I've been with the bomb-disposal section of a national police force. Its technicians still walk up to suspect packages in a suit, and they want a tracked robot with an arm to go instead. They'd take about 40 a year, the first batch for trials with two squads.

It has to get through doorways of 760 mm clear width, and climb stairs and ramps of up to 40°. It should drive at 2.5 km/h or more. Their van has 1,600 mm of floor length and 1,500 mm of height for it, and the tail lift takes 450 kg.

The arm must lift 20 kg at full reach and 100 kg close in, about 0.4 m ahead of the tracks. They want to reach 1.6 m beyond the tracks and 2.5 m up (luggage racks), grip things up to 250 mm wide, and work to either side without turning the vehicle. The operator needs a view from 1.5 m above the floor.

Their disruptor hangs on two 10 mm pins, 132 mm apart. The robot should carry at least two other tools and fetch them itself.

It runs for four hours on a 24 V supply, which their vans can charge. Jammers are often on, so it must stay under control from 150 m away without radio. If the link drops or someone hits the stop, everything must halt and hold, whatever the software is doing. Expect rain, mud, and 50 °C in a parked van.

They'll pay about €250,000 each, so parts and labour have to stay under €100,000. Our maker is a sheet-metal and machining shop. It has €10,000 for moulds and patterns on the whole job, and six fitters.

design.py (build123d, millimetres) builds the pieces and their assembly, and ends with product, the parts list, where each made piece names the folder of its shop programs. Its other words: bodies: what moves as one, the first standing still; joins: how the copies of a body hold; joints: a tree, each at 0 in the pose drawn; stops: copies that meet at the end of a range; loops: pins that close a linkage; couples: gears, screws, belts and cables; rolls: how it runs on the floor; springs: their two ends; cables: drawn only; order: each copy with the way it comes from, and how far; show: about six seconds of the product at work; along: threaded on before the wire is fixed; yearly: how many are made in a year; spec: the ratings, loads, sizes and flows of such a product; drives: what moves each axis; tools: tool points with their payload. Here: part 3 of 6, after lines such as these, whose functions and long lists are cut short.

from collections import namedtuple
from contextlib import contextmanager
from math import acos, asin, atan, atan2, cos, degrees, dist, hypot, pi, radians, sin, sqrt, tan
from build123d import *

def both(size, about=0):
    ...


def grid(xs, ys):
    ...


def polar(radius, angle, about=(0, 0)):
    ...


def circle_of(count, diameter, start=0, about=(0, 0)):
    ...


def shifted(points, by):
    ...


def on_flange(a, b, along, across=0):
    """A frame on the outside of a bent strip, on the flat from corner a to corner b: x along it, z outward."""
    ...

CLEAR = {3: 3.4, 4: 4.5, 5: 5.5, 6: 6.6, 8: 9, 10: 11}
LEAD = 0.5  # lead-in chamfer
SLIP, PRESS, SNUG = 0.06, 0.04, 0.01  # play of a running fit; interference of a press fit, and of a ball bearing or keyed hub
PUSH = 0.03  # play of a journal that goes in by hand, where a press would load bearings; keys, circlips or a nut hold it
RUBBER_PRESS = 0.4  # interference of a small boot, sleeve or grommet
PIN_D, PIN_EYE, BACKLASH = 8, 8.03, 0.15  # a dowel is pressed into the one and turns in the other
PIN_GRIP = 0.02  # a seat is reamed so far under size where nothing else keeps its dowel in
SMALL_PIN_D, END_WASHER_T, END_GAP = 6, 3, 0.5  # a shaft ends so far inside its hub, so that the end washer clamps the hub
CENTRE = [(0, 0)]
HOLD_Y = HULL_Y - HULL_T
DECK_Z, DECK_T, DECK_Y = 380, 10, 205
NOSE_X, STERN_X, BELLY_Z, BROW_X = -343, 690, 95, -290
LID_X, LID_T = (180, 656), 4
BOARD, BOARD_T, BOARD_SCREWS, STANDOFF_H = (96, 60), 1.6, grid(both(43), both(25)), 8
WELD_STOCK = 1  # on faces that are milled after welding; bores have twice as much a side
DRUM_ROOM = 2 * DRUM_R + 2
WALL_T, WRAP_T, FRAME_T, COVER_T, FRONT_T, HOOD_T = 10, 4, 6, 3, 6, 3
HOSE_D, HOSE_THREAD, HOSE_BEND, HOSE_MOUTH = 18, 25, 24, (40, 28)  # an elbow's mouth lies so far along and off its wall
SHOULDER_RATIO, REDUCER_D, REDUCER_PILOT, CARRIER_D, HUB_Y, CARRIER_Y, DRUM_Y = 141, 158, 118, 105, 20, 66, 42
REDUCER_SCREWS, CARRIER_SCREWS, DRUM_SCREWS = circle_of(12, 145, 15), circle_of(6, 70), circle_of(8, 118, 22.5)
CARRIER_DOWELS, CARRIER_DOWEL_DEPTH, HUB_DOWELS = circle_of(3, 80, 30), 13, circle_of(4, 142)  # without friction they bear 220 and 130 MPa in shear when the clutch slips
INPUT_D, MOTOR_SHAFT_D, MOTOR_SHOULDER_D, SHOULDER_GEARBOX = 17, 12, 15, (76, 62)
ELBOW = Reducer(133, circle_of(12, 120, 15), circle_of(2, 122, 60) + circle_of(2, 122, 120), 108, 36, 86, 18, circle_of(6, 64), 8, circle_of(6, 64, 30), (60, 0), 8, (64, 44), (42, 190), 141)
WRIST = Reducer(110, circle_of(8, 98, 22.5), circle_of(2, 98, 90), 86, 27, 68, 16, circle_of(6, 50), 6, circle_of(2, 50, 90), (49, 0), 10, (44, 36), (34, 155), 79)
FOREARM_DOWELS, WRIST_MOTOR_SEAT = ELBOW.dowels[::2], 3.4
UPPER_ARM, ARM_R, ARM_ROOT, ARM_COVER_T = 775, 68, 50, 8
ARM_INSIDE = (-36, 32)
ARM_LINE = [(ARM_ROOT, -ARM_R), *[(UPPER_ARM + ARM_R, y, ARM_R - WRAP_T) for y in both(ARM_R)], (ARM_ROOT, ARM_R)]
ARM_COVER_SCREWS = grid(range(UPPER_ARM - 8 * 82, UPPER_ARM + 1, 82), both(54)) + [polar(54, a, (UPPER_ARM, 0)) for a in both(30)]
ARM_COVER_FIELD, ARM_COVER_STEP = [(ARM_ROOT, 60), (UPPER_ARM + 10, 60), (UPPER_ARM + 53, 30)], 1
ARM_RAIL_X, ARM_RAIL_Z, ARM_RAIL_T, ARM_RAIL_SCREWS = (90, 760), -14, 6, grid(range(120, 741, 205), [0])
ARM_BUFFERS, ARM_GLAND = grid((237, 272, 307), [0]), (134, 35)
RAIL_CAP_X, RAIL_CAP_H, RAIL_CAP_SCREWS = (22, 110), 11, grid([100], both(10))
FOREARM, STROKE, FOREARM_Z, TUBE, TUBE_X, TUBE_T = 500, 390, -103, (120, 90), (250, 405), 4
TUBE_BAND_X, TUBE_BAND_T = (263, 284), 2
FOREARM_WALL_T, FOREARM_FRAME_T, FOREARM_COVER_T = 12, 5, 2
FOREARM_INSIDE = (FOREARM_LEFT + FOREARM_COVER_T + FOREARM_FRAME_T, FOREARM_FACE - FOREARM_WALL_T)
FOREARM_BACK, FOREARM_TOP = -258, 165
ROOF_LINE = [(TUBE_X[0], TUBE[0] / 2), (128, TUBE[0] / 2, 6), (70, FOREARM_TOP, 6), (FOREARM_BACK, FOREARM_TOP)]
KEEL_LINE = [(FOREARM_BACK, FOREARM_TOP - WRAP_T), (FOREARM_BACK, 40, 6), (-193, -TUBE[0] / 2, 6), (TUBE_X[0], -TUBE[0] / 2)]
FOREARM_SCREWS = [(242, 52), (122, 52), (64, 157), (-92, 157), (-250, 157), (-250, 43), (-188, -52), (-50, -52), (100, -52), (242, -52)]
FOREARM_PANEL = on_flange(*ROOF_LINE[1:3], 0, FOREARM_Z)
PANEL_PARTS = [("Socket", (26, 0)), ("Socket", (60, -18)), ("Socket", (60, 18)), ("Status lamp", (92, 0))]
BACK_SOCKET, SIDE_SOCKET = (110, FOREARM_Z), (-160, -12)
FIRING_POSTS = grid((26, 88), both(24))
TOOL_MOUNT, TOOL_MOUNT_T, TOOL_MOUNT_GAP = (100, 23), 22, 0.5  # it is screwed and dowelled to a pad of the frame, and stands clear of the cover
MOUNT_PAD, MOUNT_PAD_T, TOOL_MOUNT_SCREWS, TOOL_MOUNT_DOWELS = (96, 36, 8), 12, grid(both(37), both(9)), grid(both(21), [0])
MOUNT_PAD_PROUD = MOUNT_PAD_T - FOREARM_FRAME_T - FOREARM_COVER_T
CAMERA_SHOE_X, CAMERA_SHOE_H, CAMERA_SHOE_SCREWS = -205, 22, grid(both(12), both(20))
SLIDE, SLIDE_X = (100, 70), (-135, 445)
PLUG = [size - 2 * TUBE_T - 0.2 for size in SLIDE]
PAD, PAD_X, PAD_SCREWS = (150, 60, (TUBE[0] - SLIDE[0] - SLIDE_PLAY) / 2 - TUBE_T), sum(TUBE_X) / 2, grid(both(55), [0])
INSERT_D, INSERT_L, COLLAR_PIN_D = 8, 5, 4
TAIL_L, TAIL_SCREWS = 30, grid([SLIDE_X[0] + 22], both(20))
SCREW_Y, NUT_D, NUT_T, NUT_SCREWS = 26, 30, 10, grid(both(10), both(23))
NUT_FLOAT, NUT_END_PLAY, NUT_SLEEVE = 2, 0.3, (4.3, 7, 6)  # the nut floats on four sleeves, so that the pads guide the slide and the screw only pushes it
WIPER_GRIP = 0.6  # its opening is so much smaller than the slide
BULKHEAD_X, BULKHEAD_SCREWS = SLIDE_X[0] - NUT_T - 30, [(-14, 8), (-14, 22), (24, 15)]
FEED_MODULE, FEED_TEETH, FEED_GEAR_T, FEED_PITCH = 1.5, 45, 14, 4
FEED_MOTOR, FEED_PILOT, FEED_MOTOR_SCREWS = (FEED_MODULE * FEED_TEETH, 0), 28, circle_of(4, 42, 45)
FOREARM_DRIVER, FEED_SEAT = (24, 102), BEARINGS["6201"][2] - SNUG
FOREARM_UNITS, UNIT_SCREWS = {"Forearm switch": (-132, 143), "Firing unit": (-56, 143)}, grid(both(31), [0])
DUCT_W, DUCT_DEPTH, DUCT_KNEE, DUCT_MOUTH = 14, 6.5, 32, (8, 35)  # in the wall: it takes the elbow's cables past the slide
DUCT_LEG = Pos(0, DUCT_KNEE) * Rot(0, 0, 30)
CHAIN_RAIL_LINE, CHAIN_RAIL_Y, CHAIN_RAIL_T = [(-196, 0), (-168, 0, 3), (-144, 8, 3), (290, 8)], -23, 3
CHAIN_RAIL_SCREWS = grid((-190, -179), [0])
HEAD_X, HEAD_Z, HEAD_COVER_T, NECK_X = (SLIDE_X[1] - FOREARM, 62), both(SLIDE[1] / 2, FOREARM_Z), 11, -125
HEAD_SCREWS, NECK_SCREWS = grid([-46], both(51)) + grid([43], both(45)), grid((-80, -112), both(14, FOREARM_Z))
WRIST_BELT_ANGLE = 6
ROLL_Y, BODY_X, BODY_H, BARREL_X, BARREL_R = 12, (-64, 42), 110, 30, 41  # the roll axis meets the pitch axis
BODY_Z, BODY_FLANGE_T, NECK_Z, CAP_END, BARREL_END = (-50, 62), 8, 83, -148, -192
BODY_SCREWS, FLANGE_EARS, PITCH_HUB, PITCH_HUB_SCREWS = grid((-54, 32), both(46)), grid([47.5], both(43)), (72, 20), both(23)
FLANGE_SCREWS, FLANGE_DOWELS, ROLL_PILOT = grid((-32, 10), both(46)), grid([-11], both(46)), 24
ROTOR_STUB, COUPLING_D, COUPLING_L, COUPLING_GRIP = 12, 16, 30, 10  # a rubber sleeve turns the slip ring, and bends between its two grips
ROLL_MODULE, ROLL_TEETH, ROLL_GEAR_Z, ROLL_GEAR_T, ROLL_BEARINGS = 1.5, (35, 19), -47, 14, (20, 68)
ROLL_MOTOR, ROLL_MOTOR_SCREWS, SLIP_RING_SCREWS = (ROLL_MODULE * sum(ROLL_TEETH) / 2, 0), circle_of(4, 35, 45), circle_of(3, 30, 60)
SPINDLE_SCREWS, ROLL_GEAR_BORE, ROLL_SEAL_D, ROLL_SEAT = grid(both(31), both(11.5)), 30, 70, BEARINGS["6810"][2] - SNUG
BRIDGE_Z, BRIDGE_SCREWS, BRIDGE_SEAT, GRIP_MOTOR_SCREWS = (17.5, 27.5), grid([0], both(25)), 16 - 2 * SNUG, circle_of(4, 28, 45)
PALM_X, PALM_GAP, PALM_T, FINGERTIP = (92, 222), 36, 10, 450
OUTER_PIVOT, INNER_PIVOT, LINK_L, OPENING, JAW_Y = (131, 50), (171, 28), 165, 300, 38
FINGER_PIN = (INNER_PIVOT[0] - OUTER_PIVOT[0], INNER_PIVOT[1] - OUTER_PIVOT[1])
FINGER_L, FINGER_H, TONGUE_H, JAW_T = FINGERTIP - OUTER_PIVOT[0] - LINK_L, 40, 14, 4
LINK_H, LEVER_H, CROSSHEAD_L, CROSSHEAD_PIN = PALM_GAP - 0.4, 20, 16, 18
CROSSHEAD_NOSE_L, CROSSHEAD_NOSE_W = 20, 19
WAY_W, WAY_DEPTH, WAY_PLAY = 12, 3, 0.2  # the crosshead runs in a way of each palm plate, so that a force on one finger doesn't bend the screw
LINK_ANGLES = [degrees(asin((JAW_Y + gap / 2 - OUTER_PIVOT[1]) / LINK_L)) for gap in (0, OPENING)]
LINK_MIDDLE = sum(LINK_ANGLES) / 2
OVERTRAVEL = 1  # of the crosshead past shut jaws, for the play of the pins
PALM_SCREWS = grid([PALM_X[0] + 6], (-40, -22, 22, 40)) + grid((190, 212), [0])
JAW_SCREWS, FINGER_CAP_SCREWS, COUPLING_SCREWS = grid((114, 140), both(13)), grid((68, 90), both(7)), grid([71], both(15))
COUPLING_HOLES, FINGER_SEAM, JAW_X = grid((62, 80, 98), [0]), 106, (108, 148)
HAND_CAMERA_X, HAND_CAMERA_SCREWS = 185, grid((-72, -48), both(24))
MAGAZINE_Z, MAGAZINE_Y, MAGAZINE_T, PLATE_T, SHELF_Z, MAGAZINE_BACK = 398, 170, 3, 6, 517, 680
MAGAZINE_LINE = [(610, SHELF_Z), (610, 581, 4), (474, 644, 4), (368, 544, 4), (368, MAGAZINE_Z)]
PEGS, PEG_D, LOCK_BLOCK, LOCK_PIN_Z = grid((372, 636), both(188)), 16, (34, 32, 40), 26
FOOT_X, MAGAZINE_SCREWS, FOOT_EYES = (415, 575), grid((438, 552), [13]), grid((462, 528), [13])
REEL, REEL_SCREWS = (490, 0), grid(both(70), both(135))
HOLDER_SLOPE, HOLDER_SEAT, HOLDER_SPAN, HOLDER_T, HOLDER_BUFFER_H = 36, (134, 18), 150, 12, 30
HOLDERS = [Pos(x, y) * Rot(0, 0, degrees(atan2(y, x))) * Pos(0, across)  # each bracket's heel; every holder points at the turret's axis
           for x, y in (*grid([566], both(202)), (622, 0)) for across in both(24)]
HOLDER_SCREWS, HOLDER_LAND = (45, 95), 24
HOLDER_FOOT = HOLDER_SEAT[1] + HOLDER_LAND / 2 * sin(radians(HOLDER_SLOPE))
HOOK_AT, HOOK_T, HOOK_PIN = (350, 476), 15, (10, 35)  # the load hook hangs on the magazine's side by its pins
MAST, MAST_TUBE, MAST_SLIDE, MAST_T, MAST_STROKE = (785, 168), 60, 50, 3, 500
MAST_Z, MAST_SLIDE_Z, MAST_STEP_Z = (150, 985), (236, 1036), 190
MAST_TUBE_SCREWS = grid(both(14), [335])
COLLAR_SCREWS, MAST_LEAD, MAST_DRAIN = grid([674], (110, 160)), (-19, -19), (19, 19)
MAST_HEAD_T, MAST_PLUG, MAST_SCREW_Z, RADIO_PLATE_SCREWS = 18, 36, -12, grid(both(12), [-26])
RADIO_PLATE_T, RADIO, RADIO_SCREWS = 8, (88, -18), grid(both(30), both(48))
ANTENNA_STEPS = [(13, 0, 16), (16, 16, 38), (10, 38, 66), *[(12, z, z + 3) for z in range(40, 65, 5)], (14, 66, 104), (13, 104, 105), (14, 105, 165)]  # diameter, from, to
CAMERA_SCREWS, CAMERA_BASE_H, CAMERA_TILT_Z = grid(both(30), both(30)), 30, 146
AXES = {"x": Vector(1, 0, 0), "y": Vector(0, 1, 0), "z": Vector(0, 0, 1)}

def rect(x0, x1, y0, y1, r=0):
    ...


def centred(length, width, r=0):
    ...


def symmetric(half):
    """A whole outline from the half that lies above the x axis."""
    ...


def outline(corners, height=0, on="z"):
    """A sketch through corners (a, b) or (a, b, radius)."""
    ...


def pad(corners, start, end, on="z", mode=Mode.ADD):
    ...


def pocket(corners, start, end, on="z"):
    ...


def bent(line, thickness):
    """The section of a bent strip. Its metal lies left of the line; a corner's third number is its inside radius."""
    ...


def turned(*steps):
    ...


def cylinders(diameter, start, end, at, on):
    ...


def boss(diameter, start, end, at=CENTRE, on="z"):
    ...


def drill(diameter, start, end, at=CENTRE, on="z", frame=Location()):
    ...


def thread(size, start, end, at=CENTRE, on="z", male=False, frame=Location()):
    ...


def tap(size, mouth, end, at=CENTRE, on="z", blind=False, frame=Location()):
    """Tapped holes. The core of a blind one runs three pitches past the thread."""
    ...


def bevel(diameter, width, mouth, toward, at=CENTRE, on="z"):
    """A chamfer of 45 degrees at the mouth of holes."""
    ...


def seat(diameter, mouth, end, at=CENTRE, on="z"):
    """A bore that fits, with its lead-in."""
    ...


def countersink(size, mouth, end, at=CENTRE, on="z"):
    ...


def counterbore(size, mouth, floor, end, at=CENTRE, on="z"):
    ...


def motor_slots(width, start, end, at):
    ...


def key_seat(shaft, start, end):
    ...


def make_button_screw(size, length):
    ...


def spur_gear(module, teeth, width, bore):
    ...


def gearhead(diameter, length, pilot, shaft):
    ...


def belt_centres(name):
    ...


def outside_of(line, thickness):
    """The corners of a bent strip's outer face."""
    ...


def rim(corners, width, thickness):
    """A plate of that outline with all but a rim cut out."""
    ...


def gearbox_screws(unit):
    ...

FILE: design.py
def make_angle_gearmotor(unit):
    (side, width), (diameter, length) = unit.gearbox, unit.motor
    with BuildPart() as motor:
        pad(centred(side, side, 5), -width, 0)
        boss(diameter, side / 2, side / 2 + length - 30, [(0, -width / 2)], "x")
        boss(diameter - 4, side / 2, side / 2 + length, [(0, -width / 2)], "x")  # brake and encoder
        drill(MOTOR_SHOULDER_D + 0.1, -20, 0)
        tap(4, -width, 10 - width, gearbox_screws(unit))
    return motor.part


# Upper arm


def arm_outline(start, end):
    pad(outside_of(ARM_LINE, WRAP_T), start, end)
    drill(DRUM_ROOM, start, end)


def shoulder_hub_blank():
    """As it is welded into the arm, with stock on the reducers' seats."""
    half = HUB_Y + WELD_STOCK
    with BuildPart() as hub:
        pad(rect(ARM_ROOT - 10, 112, *both(ARM_R - WRAP_T)), *ARM_INSIDE)
        for side in both(1):
            drill(DRUM_ROOM, side * half, side * 50)
        boss(REDUCER_D, *both(half))
        fillet(hub.edges().filter_by(Axis.Z).filter_by(lambda e: abs(e.center().X - ARM_ROOT) < 6 and abs(e.length - 2 * half) < 0.1), 8)
        drill(REDUCER_PILOT - 4 * WELD_STOCK, *both(half))
    return hub.part


def make_shoulder_hub():
    with BuildPart() as hub:
        add(shoulder_hub_blank())
        for side in both(1):
            drill(DRUM_ROOM, side * HUB_Y, side * 50)
            seat(REDUCER_PILOT, side * HUB_Y, 0)
            tap(6, side * HUB_Y, side * (HUB_Y - 15), REDUCER_SCREWS, blind=True)
        drill(PIN_D, *both(HUB_Y), HUB_DOWELS)
    return hub.part


def make_arm_plate():
    with BuildPart() as plate:
        arm_outline(0, ELBOW.wall)
        drill(ELBOW.body + 0.3, 0, ELBOW.wall, [(UPPER_ARM, 0)])
        tap(5, ELBOW.wall, 0, shifted(ELBOW.screws, (UPPER_ARM, 0)))
        drill(SMALL_PIN_D, 0, ELBOW.wall, shifted(ELBOW.pins, (UPPER_ARM, 0)))
        drill(HOSE_THREAD + 0.4, 0, ELBOW.wall, [ARM_GLAND])
        motor_slots(CLEAR[4], 0, ELBOW.wall, shifted(gearbox_screws(ELBOW), (UPPER_ARM - belt_centres("Elbow"), 0)))
        drill(4.5, 0, ELBOW.wall, [(UPPER_ARM - ELBOW.lead[0], 0)])  # for the encoder's lead
    return plate.part


def make_arm_wrap():
    with BuildPart() as wrap:
        pad(bent(ARM_LINE, WRAP_T), *ARM_INSIDE)
        for side in both(1):
            tap(4, side * ARM_R, side * (ARM_R - WRAP_T), shifted(ARM_RAIL_SCREWS, (0, ARM_RAIL_Z)), "y")
    return wrap.part


def make_arm_frame():
    with BuildPart() as frame:
        arm_outline(0, FRAME_T)
        pocket(rect(125, UPPER_ARM + 49, *both(49), 49), 0, FRAME_T)
        tap(4, FRAME_T, 0, ARM_COVER_SCREWS)
    return frame.part


def make_arm_cover():
    with BuildPart() as cover:
        pad(outside_of(ARM_LINE, WRAP_T), 0, ARM_COVER_T - ARM_COVER_STEP)
        fillet(cover.edges().group_by(Axis.Z)[-1].sort_by(Axis.X)[1:], 6)
        pad(symmetric(ARM_COVER_FIELD), 0, ARM_COVER_T)
        drill(DRUM_ROOM, 0, ARM_COVER_T)
        pocket(rect(100, UPPER_ARM + 46, *both(46), 46), 0, ARM_COVER_T - 3)
        countersink(4, ARM_COVER_T, 0, ARM_COVER_SCREWS)
    return cover.part


def make_arm_rail():
    with BuildPart() as rail:
        pad(rect(*ARM_RAIL_X, *both(17), 5), 0, ARM_RAIL_T)
        drill(CLEAR[4], 0, ARM_RAIL_T, ARM_RAIL_SCREWS)
        tap(6, ARM_RAIL_T, 0, ARM_BUFFERS)
        tap(4, ARM_RAIL_T, 0, RAIL_CAP_SCREWS)
    return rail.part


def make_rail_cap():
    """It bridges the gap between the upper rail and the shoulder's drum."""
    with BuildPart() as cap:
        pad(rect(*RAIL_CAP_X, *both(22), 3), 0, RAIL_CAP_H)
        pocket(rect(RAIL_CAP_X[0], ARM_RAIL_X[0], *both(22)), 0, RAIL_CAP_H - 4)
        countersink(4, RAIL_CAP_H, 0, RAIL_CAP_SCREWS)
    return cap.part


def make_arm_buffer():
    with BuildPart() as buffer:
        turned((0, -5), (6, -5), (6, 0), (20, 0), (20, 25, 1), (0, 25))
        thread(6, 0, -5, male=True)
    return buffer.part


def make_elbow_ring():
    with BuildPart() as ring:
        turned((ELBOW.flange - PRESS, 0, LEAD), (142, 0, 1), (142, ELBOW.height - 1, 1), (ELBOW.flange - PRESS, ELBOW.height - 1))
    return ring.part


# Forearm


def forearm_outline():
    return [c[:2] if not c[2] else c for c in outside_of(ROOF_LINE, WRAP_T) + outside_of(KEEL_LINE, WRAP_T)[1:]]


def bulkhead_screws():
    return [(BULKHEAD_X + along, SCREW_Y + up) for up, along in BULKHEAD_SCREWS]


def make_forearm_wall():
    with BuildPart() as wall:
        pad(forearm_outline(), 0, FOREARM_WALL_T)
        half = DUCT_W / 2
        for leg, ends, depth in ((Location(), (-half, DUCT_KNEE + half), DUCT_DEPTH), (DUCT_LEG, (-half, DUCT_MOUTH[1]), DUCT_DEPTH), (DUCT_LEG, DUCT_MOUTH, FOREARM_WALL_T)):
            extrude(leg * outline(rect(*both(half), *ends, half), FOREARM_WALL_T), amount=depth, dir=-AXES["z"], mode=Mode.SUBTRACT)
        drill(PIN_D, 0, FOREARM_WALL_T, FOREARM_DOWELS)
        tap(3, 0, 5, [p for unit in FOREARM_UNITS.values() for p in shifted(UNIT_SCREWS, unit)], blind=True)
        tap(4, 0, FOREARM_WALL_T, shifted(CHAIN_RAIL_SCREWS, (0, CHAIN_RAIL_Y)))
        countersink(ELBOW.bolt, 0, FOREARM_WALL_T, ELBOW.bolts)
        countersink(5, FOREARM_WALL_T, 0, bulkhead_screws())
        tap(3, 0, 4, [(FOREARM_DRIVER[0] + b, FOREARM_DRIVER[1] + a) for a, b in BOARD_SCREWS], blind=True)
    return wall.part


def make_forearm_roof():
    with BuildPart() as roof:
        pad(bent(ROOF_LINE, WRAP_T), *FOREARM_INSIDE)
        drill(16.4, 0, -WRAP_T, [place for _, place in PANEL_PARTS], frame=FOREARM_PANEL)
        tap(6, 0, -WRAP_T, FIRING_POSTS, frame=FOREARM_PANEL)
        tap(4, FOREARM_TOP, FOREARM_TOP - WRAP_T, shifted(CAMERA_SHOE_SCREWS, (CAMERA_SHOE_X, FOREARM_Z)), "y")
        drill(CLEAR[8], FOREARM_TOP, FOREARM_TOP - WRAP_T, [(CAMERA_SHOE_X, FOREARM_Z)], "y")
    return roof.part


def make_forearm_keel():
    with BuildPart() as keel:
        pad(bent(KEEL_LINE, WRAP_T), *FOREARM_INSIDE)
        drill(16.4, FOREARM_BACK, FOREARM_BACK + WRAP_T, [BACK_SOCKET], "x")
    return keel.part

def mount_pad_outline(play=0):
    length, width, radius = MOUNT_PAD
    return centred(length + 2 * play, width + 2 * play, radius + play)


def make_forearm_frame():
    """Its web leads a tool's recoil from the mount's pad into roof, keel and guide tube."""
    with BuildPart() as frame:
        rim(forearm_outline(), 14, FOREARM_FRAME_T)
        pad([(43, -50), (TUBE_X[0], -50), (TUBE_X[0], 50), (124, 50), (104, 85), (60, 50, 6), (43, 50, 6)], 0, FOREARM_FRAME_T)
        pocket(shifted(mount_pad_outline(), TOOL_MOUNT), 0, FOREARM_FRAME_T)
        tap(4, FOREARM_FRAME_T, 0, FOREARM_SCREWS)
    return frame.part


def make_mount_pad():
    with BuildPart() as block:
        pad(mount_pad_outline(), 0, MOUNT_PAD_T)
        tap(6, MOUNT_PAD_T, 0, TOOL_MOUNT_SCREWS)
        drill(PIN_D, 0, MOUNT_PAD_T, TOOL_MOUNT_DOWELS)
    return block.part


def make_forearm_cover():
    with BuildPart() as cover:
        pad(forearm_outline(), 0, FOREARM_COVER_T)
        drill(CLEAR[4], 0, FOREARM_COVER_T, FOREARM_SCREWS)
        pocket(shifted(mount_pad_outline(1), TOOL_MOUNT), 0, FOREARM_COVER_T)
        drill(16.4, 0, FOREARM_COVER_T, [SIDE_SOCKET])
    return cover.part


def make_tool_mount():
    with BuildPart() as mount:
        pad([(80, -58, 4), (80, 24, 4), (-80, 24, 4), (-80, -58, 4), (-52, -58, 4), (-52, -24, 8), (52, -24, 8), (52, -58, 4)], 0, TOOL_MOUNT_T)
        pocket(mount_pad_outline(0.5), 0, MOUNT_PAD_PROUD - TOOL_MOUNT_GAP)
        counterbore(6, TOOL_MOUNT_T, 13, 0, TOOL_MOUNT_SCREWS)
        drill(PIN_D, 0, TOOL_MOUNT_T, TOOL_MOUNT_DOWELS)
        drill(10.2, 0, TOOL_MOUNT_T, grid(both(66), [-42]))  # for a disruptor's pins
    return mount.part


def make_camera_shoe():
    with BuildPart() as shoe:
        pad(rect(-46, 100, *both(36), 4), 0, 6)
        pad(centred(92, 72, 4), 6, CAMERA_SHOE_H)
        drill(14, 0, CAMERA_SHOE_H)
        counterbore(4, CAMERA_SHOE_H, 15, 0, CAMERA_SHOE_SCREWS)
        tap(4, CAMERA_SHOE_H, CAMERA_SHOE_H - 10, CAMERA_SCREWS, blind=True)
    return shoe.part


# Telescope


def box_tube(section, wall, start, end, on):
    pad(centred(*section, wall), start, end, on)
    pocket(centred(*[size - 2 * wall for size in section]), start, end, on)


def make_guide_tube():
    with BuildPart() as tube:
        box_tube(TUBE, TUBE_T, *TUBE_X, "x")
        for on, size in zip("yz", TUBE):
            drill(CLEAR[5], *both(size / 2), shifted(PAD_SCREWS, (PAD_X, 0)), on)
    return tube.part


def make_tube_band():
    with BuildPart() as band:
        pad(rect(*TUBE_BAND_X, *both(TUBE[0] / 2 - TUBE_T - 1), 1), 0, TUBE_BAND_T)
        drill(11, 0, TUBE_BAND_T, shifted(PAD_SCREWS[:1], (PAD_X, 0)))  # round a guide pad's screw
    return band.part


def make_guide_pad():
    with BuildPart() as strip:
        pad(centred(*PAD[:2], 4), 0, PAD[2])
        drill(INSERT_D, 0, PAD[2], PAD_SCREWS)
    return strip.part


def make_insert():
    with BuildPart() as insert:
        turned((5, 0), (INSERT_D + PRESS, 0, LEAD), (INSERT_D + PRESS, INSERT_L, LEAD), (5, INSERT_L))  # without its knurl
        thread(5, 0, INSERT_L)
    return insert.part


def make_wiper():
    with BuildPart() as wiper:
        pad(centred(*TUBE, TUBE_T), 0, 3)
        pocket(centred(*[size - WIPER_GRIP for size in SLIDE], TUBE_T - WIPER_GRIP / 2), 0, 3)
    return wiper.part


def make_slide():
    with BuildPart() as slide:
        box_tube(SLIDE, TUBE_T, *SLIDE_X, "x")
        for side in both(1):
            countersink(5, side * SLIDE[0] / 2, side * (SLIDE[0] / 2 - TUBE_T), TAIL_SCREWS + shifted(NECK_SCREWS, (FOREARM, -FOREARM_Z)), "y")
    return slide.part


def make_chain_rail():
    """It carries the energy chain's fixed run, and reaches into the slide at every stroke."""
    with BuildPart() as rail:
        pad(bent(CHAIN_RAIL_LINE, CHAIN_RAIL_T), *both(8))
        drill(CLEAR[4], 0, CHAIN_RAIL_T, CHAIN_RAIL_SCREWS, "y")
    return rail.part


def make_tail_block():
    """Along z, with x up and y to the right, as are the other pieces on the lead screw."""
    with BuildPart() as block:
        pad(centred(*PLUG, 2), 0, TAIL_L)
        pocket(rect(-35, 7, -20, 50, 8), 0, TAIL_L)  # cable way
        drill(NUT_D + 2 * NUT_FLOAT, 0, TAIL_L, [(SCREW_Y, 0)])
        tap(4, 0, 9, shifted(NUT_SCREWS, (SCREW_Y, 0)), blind=True)
        tap(5, PLUG[0] / 2, PLUG[0] / 2 - 7, [(y, TAIL_L - 8) for _, y in TAIL_SCREWS], "x", blind=True)
        tap(5, -PLUG[0] / 2, 7 - PLUG[0] / 2, [(y, TAIL_L - 8) for _, y in TAIL_SCREWS], "x", blind=True)
    return block.part


def make_lead_nut():
    with BuildPart() as nut:
        pad(centred(38, 64, 5), NUT_END_PLAY - NUT_SLEEVE[2], -0.5)
        pad(centred(34, 58, 5), -0.5, 0)  # it bears on the tail block, clear of the slide's end
        pad(centred(38, 25), -NUT_T, -0.5)  # it meets the bulkhead
        boss(NUT_D, 0, TAIL_L)
        drill(20.1, -NUT_T, TAIL_L)
        drill(NUT_SLEEVE[1] + 2 * NUT_FLOAT, -NUT_T, 0, NUT_SCREWS)
    return nut.part


def make_lead_screw():
    """From the bulkhead's rear face."""
    end = SLIDE_X[0] + TAIL_L + STROKE - BULKHEAD_X
    with BuildPart() as screw:
        turned((0, -23), (12, -23, LEAD), (12, -14), (12 - PUSH, -14), (12 - PUSH, 30), (17, 30), (17, 33), (20, 33), (20, end), (12, end), (12, end + 12, LEAD), (0, end + 12))
        thread(12, -23, -14, male=True)
        key_seat(12, -13, -3)
        drill(COLLAR_PIN_D, *both(6), [(0, end + 6)], "x")
    return screw.part


def make_stop_collar():
    with BuildPart() as collar:
        turned((12, 0, LEAD), (28, 0), (28, 12, 2), (12, 12))
        drill(COLLAR_PIN_D - PIN_GRIP, *both(14), [(0, 6)], "x")
    return collar.part


def make_bulkhead():
    wall = FOREARM_INSIDE[1] - FOREARM_Z
    with BuildPart() as block:
        pad(rect(-21, 97, -32, wall, 3), 0, 30)
        pocket(rect(38, 97, -32, wall), 8, 30)
        for mouth, floor in ((0, 10), (30, 20)):
            seat(FEED_SEAT, mouth, floor)
        drill(27, 0, 30)
        seat(FEED_PILOT, 8, 0, [FEED_MOTOR])
        countersink(4, 0, 8, shifted(FEED_MOTOR_SCREWS, FEED_MOTOR))
        tap(5, wall, wall - 13, BULKHEAD_SCREWS, "y", blind=True)
    return block.part


def make_feed_spacer():
    """The lead screw's nut clamps both inner rings against it. Its belly keeps it in line until the screw is in"""
    with BuildPart() as spacer:
        turned((12.5, 0, LEAD), (17, 0), (26.6, 2), (26.6, 8), (17, 10), (12.5, 10, LEAD))
    return spacer.part


def make_feed_gear():
    return spur_gear(FEED_MODULE, FEED_TEETH, FEED_GEAR_T, MOTOR_SHAFT_D)


def make_feed_gearmotor():
    with BuildPart() as unit:
        gearhead(52, 45, FEED_PILOT, MOTOR_SHOULDER_D)
        turned((0, -150), (40, -150, 2), (40, -125), (50, -125, 1), (50, -45), (0, -45))
        tap(4, 0, -10, FEED_MOTOR_SCREWS)
    return unit.part


# Wrist


def head_outline():
    return symmetric([(HEAD_X[1], TUBE[0] / 2, 30), (HEAD_X[0], TUBE[0] / 2, 3)])


def wrist_motor():
    return polar(belt_centres("Wrist"), 180 + WRIST_BELT_ANGLE)


def make_wrist_head():
    left, right = HEAD_Z
    floor = right - WRIST.wall
    with BuildPart() as head:
        pad(symmetric([*head_outline()[:2], (HEAD_X[0], PLUG[0] / 2), (NECK_X, PLUG[0] / 2, 3)]), left, right)
        for face, neck in zip(HEAD_Z, both(PLUG[1] / 2, FOREARM_Z)):
            pocket(rect(NECK_X, HEAD_X[0], *both(PLUG[0] / 2)), face, neck)
        pocket([(53, -53, 53), (53, 53, 53), (-22, 53, 30), (-52, 34, 20), (NECK_X, 34), (NECK_X, -36), (-72, -36, 20), (-22, -53, 30)], left, floor)
        seat(WRIST.body, right, floor)
        tap(5, right, floor, WRIST.screws)
        drill(SMALL_PIN_D, floor, right, WRIST.pins)
        tap(4, left, left + 9, HEAD_SCREWS, blind=True)
        for width, start in ((CLEAR[4], floor), (8.5, floor + WRIST_MOTOR_SEAT)):
            motor_slots(width, start, right, shifted(gearbox_screws(WRIST), wrist_motor()))
        drill(4.5, floor, right, [(-WRIST.lead[0], 0)])  # for the encoder's lead
        for outside, inside in ((PLUG[0] / 2, 34), (-PLUG[0] / 2, -36)):
            tap(5, outside, inside, NECK_SCREWS, "y")
    return head.part


def make_head_cover():
    with BuildPart() as cover:
        pad(head_outline(), 0, HEAD_COVER_T)
        boss(76, HEAD_COVER_T, HEAD_COVER_T + 4)
        drill(56, HEAD_COVER_T + 1, HEAD_COVER_T + 4)
        pocket(rect(-50, 40, *both(40), 20), 0, HEAD_COVER_T - 2.5)
        counterbore(4, HEAD_COVER_T, 5, 0, HEAD_SCREWS)
    return cover.part


def make_pitch_hub():
    side, thickness = PITCH_HUB
    with BuildPart() as hub:
        pad(centred(side - SLIP, side - SLIP, 8), 0, thickness)
        drill(26, 0, thickness)
        counterbore(6, thickness, 13, 0, WRIST.bolts)
        drill(PIN_D, 0, thickness, WRIST.dowels)
        for way in both(1):
            tap(5, way * (side - SLIP) / 2, way * (side / 2 - 12), grid(PITCH_HUB_SCREWS, [thickness - 7]), "y", blind=True)
    return hub.part


def wrist_section(height, inset=0):
    """The wrist's box with the barrel of the roll motor on its right."""
    with BuildSketch(Plane.XY.offset(height)) as section:
        with Locations((sum(BODY_X) / 2, 0)):
            RectangleRounded(BODY_X[1] - BODY_X[0] - 2 * inset, BODY_H - 2 * inset, 7 - inset)
        with Locations((BARREL_X, 0)):
            Circle(BARREL_R - inset)
        fillet(section.vertices().filter_by(lambda v: abs(v.X - BODY_X[1] + inset) < 0.01 and abs(v.Y) < BARREL_R), 9.5 + inset)
    return section.sketch


def make_wrist_housing():
    (back, front), (side, depth), (rear_seat, front_seat) = BODY_Z, PITCH_HUB, ROLL_BEARINGS
    with BuildPart() as housing:
        extrude(wrist_section(back), amount=front - back)
        fillet(housing.edges().group_by(Axis.Z)[-1], 6)
        boss(84, front, NECK_Z)
        fillet(housing.edges().group_by(Axis.Z)[-1], 6)
        pocket(symmetric([(BARREL_X + 36, 37, 36), (-40, 37, 10)]), back, rear_seat)
        drill(60, rear_seat, NECK_Z)
        seat(ROLL_SEAT, rear_seat, rear_seat + 7)
        seat(ROLL_SEAT, front_seat + 7, front_seat)
        seat(ROLL_SEAL_D, NECK_Z, front_seat + 7)
        pocket(centred(side, side, 8), BODY_X[0], BODY_X[0] + depth, "x")
        drill(25, BODY_X[0], -40, on="x")
        for way in both(1):
            counterbore(5, way * BODY_H / 2, way * (BODY_H / 2 - 9), way * side / 2, grid([BODY_X[0] + depth - 7], PITCH_HUB_SCREWS), "y")
        tap(5, back, back + 14, BODY_SCREWS + FLANGE_SCREWS, blind=True)
        drill(SMALL_PIN_D, back, back + 9, FLANGE_DOWELS)
    return housing.part


def make_wrist_flange():
    with BuildPart() as plate:
        pad(symmetric([(BARREL_X + BARREL_R + 1, 14, 40), (BODY_X[1] + 2, BODY_H / 2 + 1, 8), (BODY_X[0], BODY_H / 2 + 1, 8)]), 0, BODY_FLANGE_T)
        drill(ROLL_PILOT, 0, BODY_FLANGE_T, [ROLL_MOTOR, (0, 0)])
        drill(SMALL_PIN_D, 0, BODY_FLANGE_T, FLANGE_DOWELS)
        drill(14, 0, BODY_FLANGE_T, [(-33, 0)])
        countersink(4, BODY_FLANGE_T, 0, shifted(ROLL_MOTOR_SCREWS, ROLL_MOTOR))
        tap(3, BODY_FLANGE_T, 0, SLIP_RING_SCREWS + FLANGE_EARS)
        drill(CLEAR[4], 0, BODY_FLANGE_T, shifted(BRIDGE_SCREWS, ROLL_MOTOR))
        drill(CLEAR[5], 0, BODY_FLANGE_T, BODY_SCREWS + FLANGE_SCREWS)
    return plate.part


def make_pinion_bridge():
    """It carries the roll motor's shaft beyond the pinion."""
    with BuildPart() as bridge:
        pad(symmetric([(12, 10, 5), (6, 30, 3), (-6, 30, 3), (-12, 10, 5)]), 0, BRIDGE_Z[1])
        pocket(centred(40, 40), 0, BRIDGE_Z[0])
        seat(BRIDGE_SEAT, *BRIDGE_Z)
        tap(4, 0, 10, BRIDGE_SCREWS, blind=True)
    return bridge.part


def make_wrist_cap():
    face, wall = BODY_Z[0] - BODY_FLANGE_T, 3
    with BuildPart() as cap:
        extrude(wrist_section(CAP_END), amount=face - CAP_END)
        fillet(cap.edges().group_by(Axis.Z)[0], 6)
        boss(2 * BARREL_R - 1, BARREL_END, CAP_END + 10, [(BARREL_X, 0)])
        fillet(cap.edges().group_by(Axis.Z)[0], 12)
        extrude(wrist_section(CAP_END + 5, wall), amount=face - CAP_END, mode=Mode.SUBTRACT)
        drill(2 * BARREL_R - 14, BARREL_END + 5, face, [(BARREL_X, 0)])
        boss(15, CAP_END + 4, face, BODY_SCREWS)
        counterbore(5, CAP_END, face - 6, face, BODY_SCREWS)
    return cap.part


def make_roll_spindle():
    rear_seat, front_seat = ROLL_BEARINGS
    shoulder, face, grip = ROLL_GEAR_Z + ROLL_GEAR_T, PALM_X[0], ROLL_GEAR_Z - 1 + COUPLING_L - COUPLING_GRIP
    with BuildPart() as spindle:
        turned((COUPLING_D + 1.5, ROLL_GEAR_Z - 1, LEAD), (ROLL_GEAR_BORE + PRESS, ROLL_GEAR_Z - 1, 1), (ROLL_GEAR_BORE + PRESS, shoulder), (36, shoulder), (36, -8), (50, -8, 1),
               (50, rear_seat - 2.15), (47, rear_seat - 2.15), (47, rear_seat), (50, rear_seat), (50, front_seat + 7), (55, front_seat + 7, LEAD),
               (55, NECK_Z + 2), (82, NECK_Z + 2), (82, face, LEAD), (50, face, LEAD), (50, face - 4), (43, face - 4), (43, -2),
               (COUPLING_D, -2), (COUPLING_D, grip), (COUPLING_D + 1.5, grip - 1))
        key_seat(ROLL_GEAR_BORE, ROLL_GEAR_Z + 1, shoulder - 1)
        tap(5, face, NECK_Z + 2, SPINDLE_SCREWS)
    return spindle.part


def make_roll_gear():
    return spur_gear(ROLL_MODULE, ROLL_TEETH[0], ROLL_GEAR_T, ROLL_GEAR_BORE)


def make_roll_pinion():
    return spur_gear(ROLL_MODULE, ROLL_TEETH[1], ROLL_GEAR_T, MOTOR_SHAFT_D)


def make_roll_gearmotor():
    with BuildPart() as unit:
        gearhead(42, 56, ROLL_PILOT - 2 * SNUG, MOTOR_SHAFT_D)
        turned((0, -122), (38, -122, 2), (38, -56), (0, -56))
        pad(rect(-36, 0, *both(16), 3), -120, -72)  # its drive
        tap(4, 0, -9, ROLL_MOTOR_SCREWS)
    return unit.part


def make_slip_ring():
    with BuildPart() as capsule:
        turned((0, -40), (22, -40), (22, -3), (36, -3), (36, 0), (ROLL_PILOT - SLIP, 0), (ROLL_PILOT - SLIP, 7, LEAD), (16.1, 7), (16.1, -30), (0, -30))
        drill(CLEAR[3], -3, 0, SLIP_RING_SCREWS)
    return capsule.part


def make_slip_ring_rotor():
    with BuildPart() as rotor:
        turned((0, -30), (16, -30), (16, 9), (ROTOR_STUB, 9), (ROTOR_STUB, 10 + COUPLING_GRIP, 1), (0, 10 + COUPLING_GRIP))
    return rotor.part


# Gripper


def crosshead_x(angle):
    return OUTER_PIVOT[0] + (OUTER_PIVOT[1] - CROSSHEAD_PIN) * tan(radians(angle - LINK_MIDDLE))


CROSSHEAD_ENDS = (-CROSSHEAD_L / 2, CROSSHEAD_L / 2 + CROSSHEAD_NOSE_L)
CROSSHEAD_STOPS = [round(crosshead_x(angle) + end, 2) for angle, end in zip(LINK_ANGLES, CROSSHEAD_ENDS)]


def make_palm_plate():
    with BuildPart() as plate:
        pad(symmetric([(PALM_X[1], 34, 2), (185, 40, 30), (145, 62, 10), (110, 62, 5), (PALM_X[0], 46, 2)]), 0, PALM_T)
        drill(PIN_D - PIN_GRIP, 0, PALM_T, symmetric([OUTER_PIVOT, INNER_PIVOT]))
        pocket(rect(PALM_X[0] - 5, 114, *both(4.5), 4.5), 0, PALM_T)  # the camera's lead
        pocket(rect(CROSSHEAD_STOPS[0] - OVERTRAVEL - 4, CROSSHEAD_STOPS[1] + 4, *both(WAY_W / 2), 4), 0, WAY_DEPTH + WAY_PLAY)
        counterbore(5, PALM_T, 4.5, 0, PALM_SCREWS)
        tap(4, PALM_T, 0, shifted(HAND_CAMERA_SCREWS, (HAND_CAMERA_X, 0)))
    return plate.part


def make_palm_back():
    back, front = PALM_X[0], CROSSHEAD_STOPS[0] - OVERTRAVEL
    with BuildPart() as block:
        pad(centred(90, PALM_GAP), back, front, "x")
        drill(14, back, front, on="x")
        countersink(5, front, back, SPINDLE_SCREWS, "x")
        countersink(4, front, back, GRIP_MOTOR_SCREWS, "x")
        for way in both(1):
            tap(5, way * PALM_GAP / 2, way * (PALM_GAP / 2 - 13), PALM_SCREWS[:4], blind=True)
    return block.part


def make_palm_web():
    with BuildPart() as web:
        pad(rect(CROSSHEAD_STOPS[1], PALM_X[1], *both(13)), *both(PALM_GAP / 2))
        drill(14, CROSSHEAD_STOPS[1], PALM_X[1], on="x")
        for way in both(1):
            tap(5, way * PALM_GAP / 2, way * (PALM_GAP / 2 - 7), PALM_SCREWS[4:], blind=True)
    return web.part


def make_crosshead():
    with BuildPart() as nut:
        pad(centred(CROSSHEAD_L, 50), *both(LINK_H / 2 + 0.15))
        pad(rect(*CROSSHEAD_ENDS, *both(CROSSHEAD_NOSE_W / 2)), *both(LINK_H / 2 + 0.15))
        pad(rect(*CROSSHEAD_ENDS, *both((WAY_W - WAY_PLAY) / 2)), *both(PALM_GAP / 2 + WAY_DEPTH))
        for side in both(1):
            pocket(rect(side * CROSSHEAD_NOSE_W / 2, side * 30, *both(LEVER_H / 2 + 0.3)), *both(CROSSHEAD_L / 2), "x")
        tap(12, *both(CROSSHEAD_L / 2), on="x")
        drill(13, CROSSHEAD_L / 2, CROSSHEAD_ENDS[1], on="x")
        drill(PIN_D, *both(PALM_GAP / 2), grid([0], both(CROSSHEAD_PIN)))
    return nut.part


def finger_link(width, fork):
    pad(rect(-width / 2, LINK_L + width / 2, *both(width / 2), width / 2), *both(LINK_H / 2))
    pocket(rect(LINK_L - fork, LINK_L + 20, *both(TONGUE_H / 2 + 0.1), 5.5), *both(width / 2), "y")
    drill(PIN_D - PIN_GRIP, *both(LINK_H / 2), [(LINK_L, 0)])


def make_outer_link():
    with BuildPart() as link:
        finger_link(19, 20)
        lever = symmetric([(0, -9.5), (39.5, -9.5, 5), (39.5, -(PIN_D + SLIP) / 2), (27, -(PIN_D + SLIP) / 2, 4)])
        extrude(Rot(0, 0, -90 - LINK_MIDDLE) * outline(lever, -LEVER_H / 2), amount=LEVER_H, dir=AXES["z"])
        fillet(link.edges().filter_by(Axis.Z).sort_by_distance((6, -9.5, 0))[0], 6)
        drill(PIN_EYE, *both(LINK_H / 2))
    return link.part


def make_inner_link():
    with BuildPart() as link:
        finger_link(14, 48)
        drill(PIN_EYE, *both(LINK_H / 2))
    return link.part


def make_finger():
    inside, outside = JAW_T - JAW_Y, -10
    with BuildPart() as finger:
        pad([(-9, 13, 8), (-9, -6, 8), (36, inside + 2, 8), (52, inside + 2), (52, outside)], *both(TONGUE_H / 2))
        pad(rect(52, FINGER_L, inside, outside), *both(FINGER_H / 2))
        pocket([(FINGER_L, -9), (FINGER_L - 8, 0, 5.5), (FINGER_L, 9)], inside, outside, "y")  # vee for wires and rods
        pocket(rect(*both(1, FINGER_SEAM), *both(FINGER_H / 2)), outside - 0.5, outside, "y")
        drill(PIN_EYE, *both(TONGUE_H / 2), [(0, 0), FINGER_PIN])
        counterbore(4, outside, outside - 3, inside, JAW_SCREWS, "y")
        tap(3, outside, outside - 8, FINGER_CAP_SCREWS, "y", blind=True)
        tap(3, inside, inside + 7, COUPLING_SCREWS, "y", blind=True)
        drill(12, inside, inside + 8, COUPLING_HOLES, "y")  # a tool's pins go in here
    return finger.part


def serrated_jaw():
    with BuildPart() as jaw:
        pad(rect(*JAW_X, *both(FINGER_H / 2)), 0, JAW_T)
        for y in range(-18, 19, 3):
            pocket(rect(*JAW_X, *both(0.8, y)), JAW_T - 1, JAW_T)
    return jaw.part


def make_jaw_pad():
    with BuildPart() as jaw:
        add(serrated_jaw())
        tap(4, 0, JAW_T, JAW_SCREWS)
    return jaw.part


def make_coupling_plate():
    with BuildPart() as plate:
        pad(rect(52, 107.5, *both(FINGER_H / 2), 2), 0, 3)
        drill(12.5, 0, 3, COUPLING_HOLES)
        countersink(3, 3, 0, COUPLING_SCREWS)
    return plate.part


def make_finger_cap():
    with BuildPart() as cap:
        pad(rect(56, 104, *both(14), 5), 0, 1.5)
        drill(CLEAR[3], 0, 1.5, FINGER_CAP_SCREWS)
    return cap.part


def make_grip_gearmotor():
    with BuildPart() as unit:
        turned((0, -90), (36, -90, 4), (36, -4), (50 - SLIP, -4, LEAD), (50 - SLIP, 0), (12.1, 0), (12.1, -20), (0, -20))
        drill(3.2, -4, 0, grid([0], both(19.75)))  # lead holes
        tap(4, 0, -8, GRIP_MOTOR_SCREWS)
    return unit.part


def make_grip_screw():
    with BuildPart() as screw:
        turned((0, -20), (12, -20), (12, 72, 1), (0, 72))
        thread(12, 8, 72, male=True)
    return screw.part


def make_hand_camera():
    with BuildPart() as camera:
        pad(rect(-80, -30, *both(32), 4), 0, 12)
        pad(rect(-40, 30, *both(30), 4), 0, 42)
        pad(rect(*both(29), 2, 40, 6), 30, 44, "x")  # lamp ring
        pad(rect(-36, 32, *both(25), 3), 42, 68)  # rangefinder
        pad(rect(20, 40, *both(25)), 65, 68)
        drill(30, 40, 44, [(0, 21)], "x")
        drill(4, 43, 44, grid(both(21), (12, 18, 24, 30)), "x")  # lamps
        drill(3, 42, 44, grid(both(24.5), both(14.5, 21)), "x")  # their cover's screws
        pocket(rect(8, 34, *both(14), 2), 66.5, 68)
        for side in both(1):
            pocket(rect(10, 27, *both(3, side * 30), 2.5), 30, 42)
        counterbore(4, 12, 8, 0, HAND_CAMERA_SCREWS)
    return camera.part


def make_hand_camera_lens():
    with BuildPart() as lens:
        boss(30, 40, 48, [(0, 21)], "x")
        bevel(16, 4, 48, 0, [(0, 21)], "x")
    return lens.part


def make_rangefinder_window():
    with BuildPart() as window:
        pad(rect(*both(22), 44, 64, 2), 32, 34, "x")
    return window.part


# Tool magazine


def make_magazine_peg():
    collar = MAGAZINE_Z - PLATE_T - DECK_Z - LID_T
    top = collar + PLATE_T + LOCK_BLOCK[2] - 3
    with BuildPart() as peg:
        turned((0, 0), (28, 0), (28, collar, LEAD), (PEG_D - 0.6, collar), (PEG_D - 0.6, top, 2), (0, top))
        drill(9.5, *both(PEG_D), [(0, collar + PLATE_T + LOCK_PIN_Z - 0.6)], "x")  # the lock pin bears on its top
    return peg.part


def magazine_screws():
    return symmetric(shifted(MAGAZINE_SCREWS, (0, MAGAZINE_Y)))


def make_magazine_base():
    with BuildPart() as base:
        pad(symmetric([(MAGAZINE_BACK + 10, 90, 4), (660, 90, 4), (660, DECK_Y, 4), (352, DECK_Y, 4)]), 0, PLATE_T)
        drill(PEG_D, 0, PLATE_T, PEGS)
        tap(6, PLATE_T, 0, magazine_screws() + shifted(REEL_SCREWS, REEL))
    return base.part


def make_lock_block():
    length, width, height = LOCK_BLOCK
    with BuildPart() as block:
        pad(centred(length, width, 2), 0, height)
        drill(PEG_D, 0, height)
        drill(8.2, *both(length / 2), [(0, LOCK_PIN_Z)], "x")
    return block.part


def make_lock_pin():
    grip = LOCK_BLOCK[0]
    with BuildPart() as pin:
        turned((0, -grip - 8), (8, -grip - 8, 1), (8, 0), (20, 0), (20, 16), (34, 24), (34, 29, 1), (16, 29), (16, 26), (0, 26))
        with Locations(*[(x, 0, -grip - 1.6) for x in both(3.1)]):
            Sphere(1.5)
    return pin.part


def make_lock_pin_button():
    with BuildPart() as button:
        turned((0, 26), (16, 26), (16, 34, 1.5), (0, 34))
    return button.part


def make_magazine_hood():
    with BuildPart() as hood:
        pad(bent(MAGAZINE_LINE, MAGAZINE_T), *both(MAGAZINE_Y - MAGAZINE_T))
    return hood.part


def make_magazine_side():
    with BuildPart() as side:
        pad([*outside_of(MAGAZINE_LINE, MAGAZINE_T), (MAGAZINE_BACK, MAGAZINE_Z), (MAGAZINE_BACK, SHELF_Z)], 0, MAGAZINE_T)
        drill(HOOK_PIN[0] + 0.6, 0, MAGAZINE_T, shifted(COUPLING_HOLES[::2], HOOK_AT))
        tap(4, 0, MAGAZINE_T, shifted(COUPLING_HOLES[1:2], HOOK_AT))
    return side.part


def make_magazine_back():
    with BuildPart() as back:
        pad(rect(*both(MAGAZINE_Y - MAGAZINE_T), MAGAZINE_Z, SHELF_Z), 0, MAGAZINE_T)
        pocket(rect(*both(120), MAGAZINE_Z + 16, SHELF_Z - 36, 6), 0, MAGAZINE_T)  # the fibre's guide runs to and fro in here
    return back.part


def make_magazine_foot():
    with BuildPart() as foot:
        pad(rect(*FOOT_X, 0, 26), 0, PLATE_T)
        drill(CLEAR[6], 0, PLATE_T, MAGAZINE_SCREWS)
        tap(4, PLATE_T, 0, FOOT_EYES)
    return foot.part


def make_eye_bolt():
    with BuildPart() as eye:
        turned((0, -5), (4, -5, 0.4), (4, 0), (8, 0), (8, 2.5, LEAD), (0, 2.5))
        boss(14, *both(1.5), [(0, 7.5)], "y")
        drill(8, *both(1.5), [(0, 7.5)], "y")
        thread(4, 0, -5, male=True)
    return eye.part


def holder_screws():
    return [tuple((heel * Pos(along, 0)).position)[:2] for heel in HOLDERS for along in HOLDER_SCREWS]


def make_magazine_shelf():
    with BuildPart() as shelf:
        pad(symmetric([(766, 40, 5), (716, 70, 10), (716, 212, 5), (691, 284, 5), (552, 235, 5), (575, MAGAZINE_Y + 0.5), (MAGAZINE_LINE[0][0], MAGAZINE_Y + 0.5)]), 0, PLATE_T)
        tap(5, PLATE_T, 0, holder_screws())
    return shelf.part


def holder_seats():
    """Where the two rubber mounts stand on a bracket: z square to the tool's rail, x up along it."""
    upper = polar(HOLDER_SPAN, 180 - HOLDER_SLOPE, HOLDER_SEAT)
    return [on_flange(HOLDER_SEAT, upper, along) for along in (0, HOLDER_SPAN)]


def make_holder_bracket():
    (toe, instep), (knee, crown) = [[tuple((frame * Pos(end, 0)).position)[:2] for end in both(HOLDER_LAND / 2)] for frame in holder_seats()]
    with BuildPart() as bracket:
        pad([(crown[0], 0, 6), (toe[0], 0), toe, instep, (knee[0], instep[1], 6), knee, crown], *both(HOLDER_T / 2))
        drill(CLEAR[5], 0, HOLDER_FOOT, grid(HOLDER_SCREWS, [0]), "y")
        for frame in holder_seats():
            tap(6, 0, -11, blind=True, frame=frame)
    return bracket.part


def make_holder_mount():
    with BuildPart() as mount:
        turned((0, -10), (6, -10), (6, 0), (25, 0), (25, HOLDER_BUFFER_H), (0, HOLDER_BUFFER_H))
        thread(6, 0, -10, male=True)
        tap(6, HOLDER_BUFFER_H, HOLDER_BUFFER_H - 8)
    return mount.part


def make_holder_rail():
    with BuildPart() as rail:
        pad(symmetric([(HOLDER_SPAN + 52, 9, 2), (HOLDER_SPAN + 25, 15), (78, 15), (72, 8, 3), (66, 15), (-22, 15, 3)]), 0, PLATE_T)
        countersink(6, PLATE_T, 0, grid((0, HOLDER_SPAN), [0]))
    return rail.part


def make_load_hook():
    """Its x is the finger's, whose outer coupling holes take its pins. The load hangs in line with them."""
    with BuildPart() as hook:
        pad([(48, -18, 6), (132, -18, 20), (157, -30, 20), (217, -30, 20), (217, 30, 14), (178, 30, 6), (178, 12, 6),
             (199, 12, 11.5), (199, -12, 11.5), (154, -12, 8), (154, 18, 6), (48, 18, 6)], 0, HOOK_T)
        drill(HOOK_PIN[0] - PIN_GRIP, 0, HOOK_T, COUPLING_HOLES[::2])
        drill(CLEAR[4], 0, HOOK_T, COUPLING_HOLES[1:2])
    return hook.part


def make_fibre_reel():
    with BuildPart() as reel:
        pad(centred(160, 290, 6), 0, 6)
        for side in both(1):
            pad([(-50, 6), (50, 6), (20, 125), (-20, 125)], side * 112, side * 120, "y")
            boss(180, side * 106, side * 112, [(0, 105)], "y")
        boss(130, *both(106), [(0, 105)], "y")
        boss(50, 120, 160, [(0, 105)], "y")  # winder motor
        drill(CLEAR[6], 0, 6, REEL_SCREWS)
    return reel.part


# Mast


def mast_socket(corners):
    pad(corners, 0, 8)
    pocket(shifted(centred(MAST_TUBE + 0.3, MAST_TUBE + 0.3, 2), MAST), 0, 8)


def make_mast_step():
    x, y = MAST
    with BuildPart() as plate:
        mast_socket([(STERN_X, 90), (x + 42, y - 42, 8), (x + 42, y + 42, 8), (x - 42, y + 42, 8), (STERN_X, HOLD_Y)])
    return plate.part


def make_mast_collar():
    x, y = MAST
    with BuildPart() as plate:
        mast_socket([(660, 94, 4), (x + 42, y - 42, 4), (x + 42, y + 40, 4), (660, y + 40, 4)])
        drill(CLEAR[8], 0, 8, COLLAR_SCREWS)
    return plate.part


def make_mast_tube():
    with BuildPart() as tube:
        box_tube((MAST_TUBE, MAST_TUBE), MAST_T, *MAST_Z, "z")
        tap(5, MAST_TUBE / 2, MAST_TUBE / 2 - MAST_T, MAST_TUBE_SCREWS, "y")  # for an accessory's bracket
        drill(3, -MAST_TUBE / 2, MAST_T - MAST_TUBE / 2, grid(both(21), [MAST_Z[1] - 10]), "x")  # the bush's glue goes in here
    return tube.part


def make_blanking_screw():
    thread(5, 0, -4, male=True)
    return make_button_screw(5, 4)


def make_mast_foot():
    with BuildPart() as foot:
        pad(centred(MAST_TUBE, MAST_TUBE, MAST_T), 0, PLATE_T)
        drill(CLEAR[8], 0, PLATE_T, [(0, 0), MAST_LEAD])  # the actuator's screw, and its lead
        drill(8, 0, PLATE_T, [MAST_DRAIN])  # lets out the rain that runs down the slide
    return foot.part


def make_grommet():
    with BuildPart() as grommet:
        turned((6, -2), (14, -2, LEAD), (14, 0), (CLEAR[8] + RUBBER_PRESS, 0), (CLEAR[8] + RUBBER_PRESS, PLATE_T + 1, LEAD), (6, PLATE_T + 1))
    return grommet.part


def make_mast_slide():
    with BuildPart() as tube:
        box_tube((MAST_SLIDE, MAST_SLIDE), MAST_T, MAST_SLIDE_Z[0] - MAST_SLIDE_Z[1], 0, "z")
        drill(CLEAR[5], *both(MAST_SLIDE / 2), [(0, MAST_SCREW_Z)], "x")
        drill(CLEAR[5], 0, MAST_SLIDE / 2, RADIO_PLATE_SCREWS, "y")
    return tube.part


def make_mast_bush():
    with BuildPart() as bush:
        pad(centred(MAST_TUBE, MAST_TUBE, MAST_T), 0, 3)
        pad(centred(*[MAST_TUBE - 2 * MAST_T - 0.1] * 2, 1), -200, 0)
        pocket(centred(MAST_SLIDE + 0.6, MAST_SLIDE + 0.6, MAST_T), -200, 3)
    return bush.part

def make_mast_head():
    half = MAST_SLIDE / 2 - MAST_T - 0.1
    with BuildPart() as head:
        pad(centred(72, 72, 4), 0, MAST_HEAD_T)
        pad(centred(2 * half, 2 * half, 2), -MAST_PLUG, 0)
        counterbore(8, MAST_HEAD_T, 2, -MAST_PLUG)
        tap(4, MAST_HEAD_T, MAST_HEAD_T - 10, CAMERA_SCREWS, blind=True)
        for side in both(1):
            tap(5, side * half, side * (half - 10), [(0, MAST_SCREW_Z)], "x", blind=True)
        tap(5, half, half - 10, RADIO_PLATE_SCREWS, "y", blind=True)
    return head.part


def make_mast_actuator():
    with BuildPart() as body:
        turned((0, 0), (38, 0), (38, 800, 2), (20.1, 800), (20.1, 280 + MAST_STROKE), (26.1, 280 + MAST_STROKE), (26.1, 260), (0, 260))
        tap(8, 0, 16)
    return body.part


def make_mast_actuator_rod():
    top = MAST_SLIDE_Z[1] - MAST_PLUG - MAST_Z[0]
    with BuildPart() as rod:
        turned((0, 260), (26, 260), (26, 280), (20, 280), (20, top, LEAD), (0, top))
        tap(8, top, top - 16)
    return rod.part


def make_radio_plate():
    x, z = RADIO
    with BuildPart() as plate:
        pad([(-22, -38, 3), (x - 40, -38, 3), (x - 40, z - 108, 3), (x + 40, z - 108, 3), (x + 40, z + 58, 3), (x - 38, z + 58, 3), (x - 38, -6, 3), (-22, -6, 3)], 0, RADIO_PLATE_T)
        drill(CLEAR[5], 0, RADIO_PLATE_T, RADIO_PLATE_SCREWS)
        tap(4, RADIO_PLATE_T, 0, shifted(RADIO_SCREWS, RADIO))
    return plate.part


def make_radio():
    with BuildPart() as radio:
        pad(centred(74, 130, 5), 0, 36)
        pad(rect(-62, 38, -108, -65, 2), 0, 42)  # dock
        with Locations((0, -6, 36)), GridLocations(7, 0, 7, 1):
            Box(3.5, 92, 8, mode=Mode.SUBTRACT)
        pocket(rect(*both(37), 56, 57), 35, 36)  # the top cap's seam
        for x, lean in ((-24, 10), (0, 3), (24, -3)):  # antennas
            add([Pos(x, 62, 27) * Rot(-90, 0, 0) * Rot(0, -lean, 0) * rod
                 for d, start, end in ANTENNA_STEPS for rod in cylinders(d, start, end, CENTRE, "z")])
        counterbore(4, 36, 26, 0, RADIO_SCREWS)
    return radio.part


# Pan and tilt camera


def make_camera_base():
    with BuildPart() as base:
        pad(centred(76, 76, 8), 0, CAMERA_BASE_H)
        fillet(base.edges().group_by(Axis.Z)[-1], 2)
        drill(40.1, 10, CAMERA_BASE_H)
        for x, y in CAMERA_SCREWS:
            pocket(shifted(centred(20, 20, 4), (1.2 * x, 1.2 * y)), 22, CAMERA_BASE_H)
        drill(CLEAR[4], 0, 22, CAMERA_SCREWS)
    return base.part


def make_camera_yoke():
    with BuildPart() as yoke:
        pad(rect(*both(25), CAMERA_BASE_H + 12, CAMERA_TILT_Z + 30, 12), -60, -36, "y")
        fillet(yoke.faces().sort_by(Axis.Y)[0].edges(), 6)
        pad(rect(*both(24), -40, 0), CAMERA_BASE_H + 16, CAMERA_BASE_H + 36)
        turned((0, 10), (40, 10), (40, CAMERA_BASE_H + 0.5), (62, CAMERA_BASE_H + 0.5), (62, CAMERA_BASE_H + 12),
               (68, CAMERA_BASE_H + 12), (68, CAMERA_BASE_H + 38, 2), (0, CAMERA_BASE_H + 38))
        drill(30.1, -52, -36, [(0, CAMERA_TILT_Z)], "y")
        drill(5, -60, -52, grid(both(23), (94, 150)) + grid(both(16), [CAMERA_BASE_H + 14.5]), "y")  # its cover's screws
        for side in both(1):
            pocket(rect(*both(0.5, side * 25), -48.4, -47.6), CAMERA_BASE_H + 12, CAMERA_TILT_Z + 30)  # its cover's seam
            drill(4, side * 25, side * 23.5, grid((-44.5, -39), [CAMERA_BASE_H + 42]), "x")
    return yoke.part


def make_camera_head():
    with BuildPart() as head:
        pad(rect(*both(35), *both(39, CAMERA_TILT_Z), 16), -58, 56, "x")
        chamfer(head.faces().sort_by(Axis.X)[0].edges(), 8)
        boss(68, 56, 64, [(0, CAMERA_TILT_Z)], "x")  # lamp ring
        pad(rect(-36, 30, *both(19), 5), CAMERA_TILT_Z, CAMERA_TILT_Z + 44)
        with Locations((0, 36, CAMERA_TILT_Z)), GridLocations(6, 0, 9, 1):
            Box(3, 4, 42)  # cooling fins
        with Locations((28, 0, CAMERA_TILT_Z - 41)), GridLocations(0, 6, 1, 5):
            Box(30, 3, 6)
        drill(4, 54, 56, grid(both(26), both(30, CAMERA_TILT_Z)), "x")  # its front's screws
        boss(30, -52, -35, [(0, CAMERA_TILT_Z)], "y")
        drill(46, 58, 64, [(0, CAMERA_TILT_Z)], "x")
        drill(5, 62.5, 64, circle_of(12, 57, 15, (0, CAMERA_TILT_Z)), "x")  # lamps
    return head.part


def make_camera_lens():
    with BuildPart() as lens:
        boss(46, 58, 65, [(0, CAMERA_TILT_Z)], "x")
        bevel(30, 5, 65, 0, [(0, CAMERA_TILT_Z)], "x")
    return lens.part


# Materials and finishes
SHEET, ALLOY, STRONG = "aluminium 5052-H32", "aluminium 6061-T6", "aluminium 7075-T6"
STAINLESS, SHAFT, GEAR, STEEL = "stainless steel 304", "steel C45", "alloy steel 42CrMo4", "structural steel S355"
ACETAL = "acetal (POM)"
GREY, BLACK, PALE, WHITE = "#4d5760 paint", "#17181a paint", "#bdb9b0 paint", "#e2e0da paint"
ANODISED, HARD, ZINC, BRIGHT, RED = "anodised aluminium", "#8f908c anodised aluminium", "zinc steel", "stainless steel", "red rubber"
PIECES = {}


def made(material, finish, *names, **more):
    for name in names:
        PIECES[name] = {"folder": name.lower().replace(" ", "_"), "material": material, "finish": finish, **more}


def bought(sold_as, material, parts, **more):
    """One bought unit. parts: {piece: (finish, grams)}."""
    for name, (finish, grams) in parts.items():
        PIECES[name] = {"bought": sold_as, "material": material, "finish": finish, "grams": grams, **more}


def standard(sold_as, *names):
    PIECES.update({name: {"bought": sold_as} for name in names})


made(SHEET, GREY, "Hull side", "Hull belly", "Deck", "Axle rail", "Battery pan", "Tray keeper", "Deck lug", "Service lid")
made(ALLOY, GREY, "Side rail", "Bumper", "Ledge", "Battery rail")
made("PP", "black plastic", "Battery spacer", "Battery packer")
made("PC", "black plastic", "Tray liner")
made(SHEET, BLACK, "Stern plate")
made(SHEET, "aluminium", "Front tray", "Rear tray")
made(ALLOY, BLACK, "Deck block")
made("rubber NR", "#2b2b2c rubber", "Track cleat")
made(ACETAL, "#92938f plastic", "Road wheel", "Return roller")
made(ACETAL, "#2c2f33 plastic", "Wheel cap", "Roller cap")
made(GEAR, ZINC, "Stub axle", "Crank pivot", "Stop pin", "Crank axle", "Idler axle", "Roller axle")
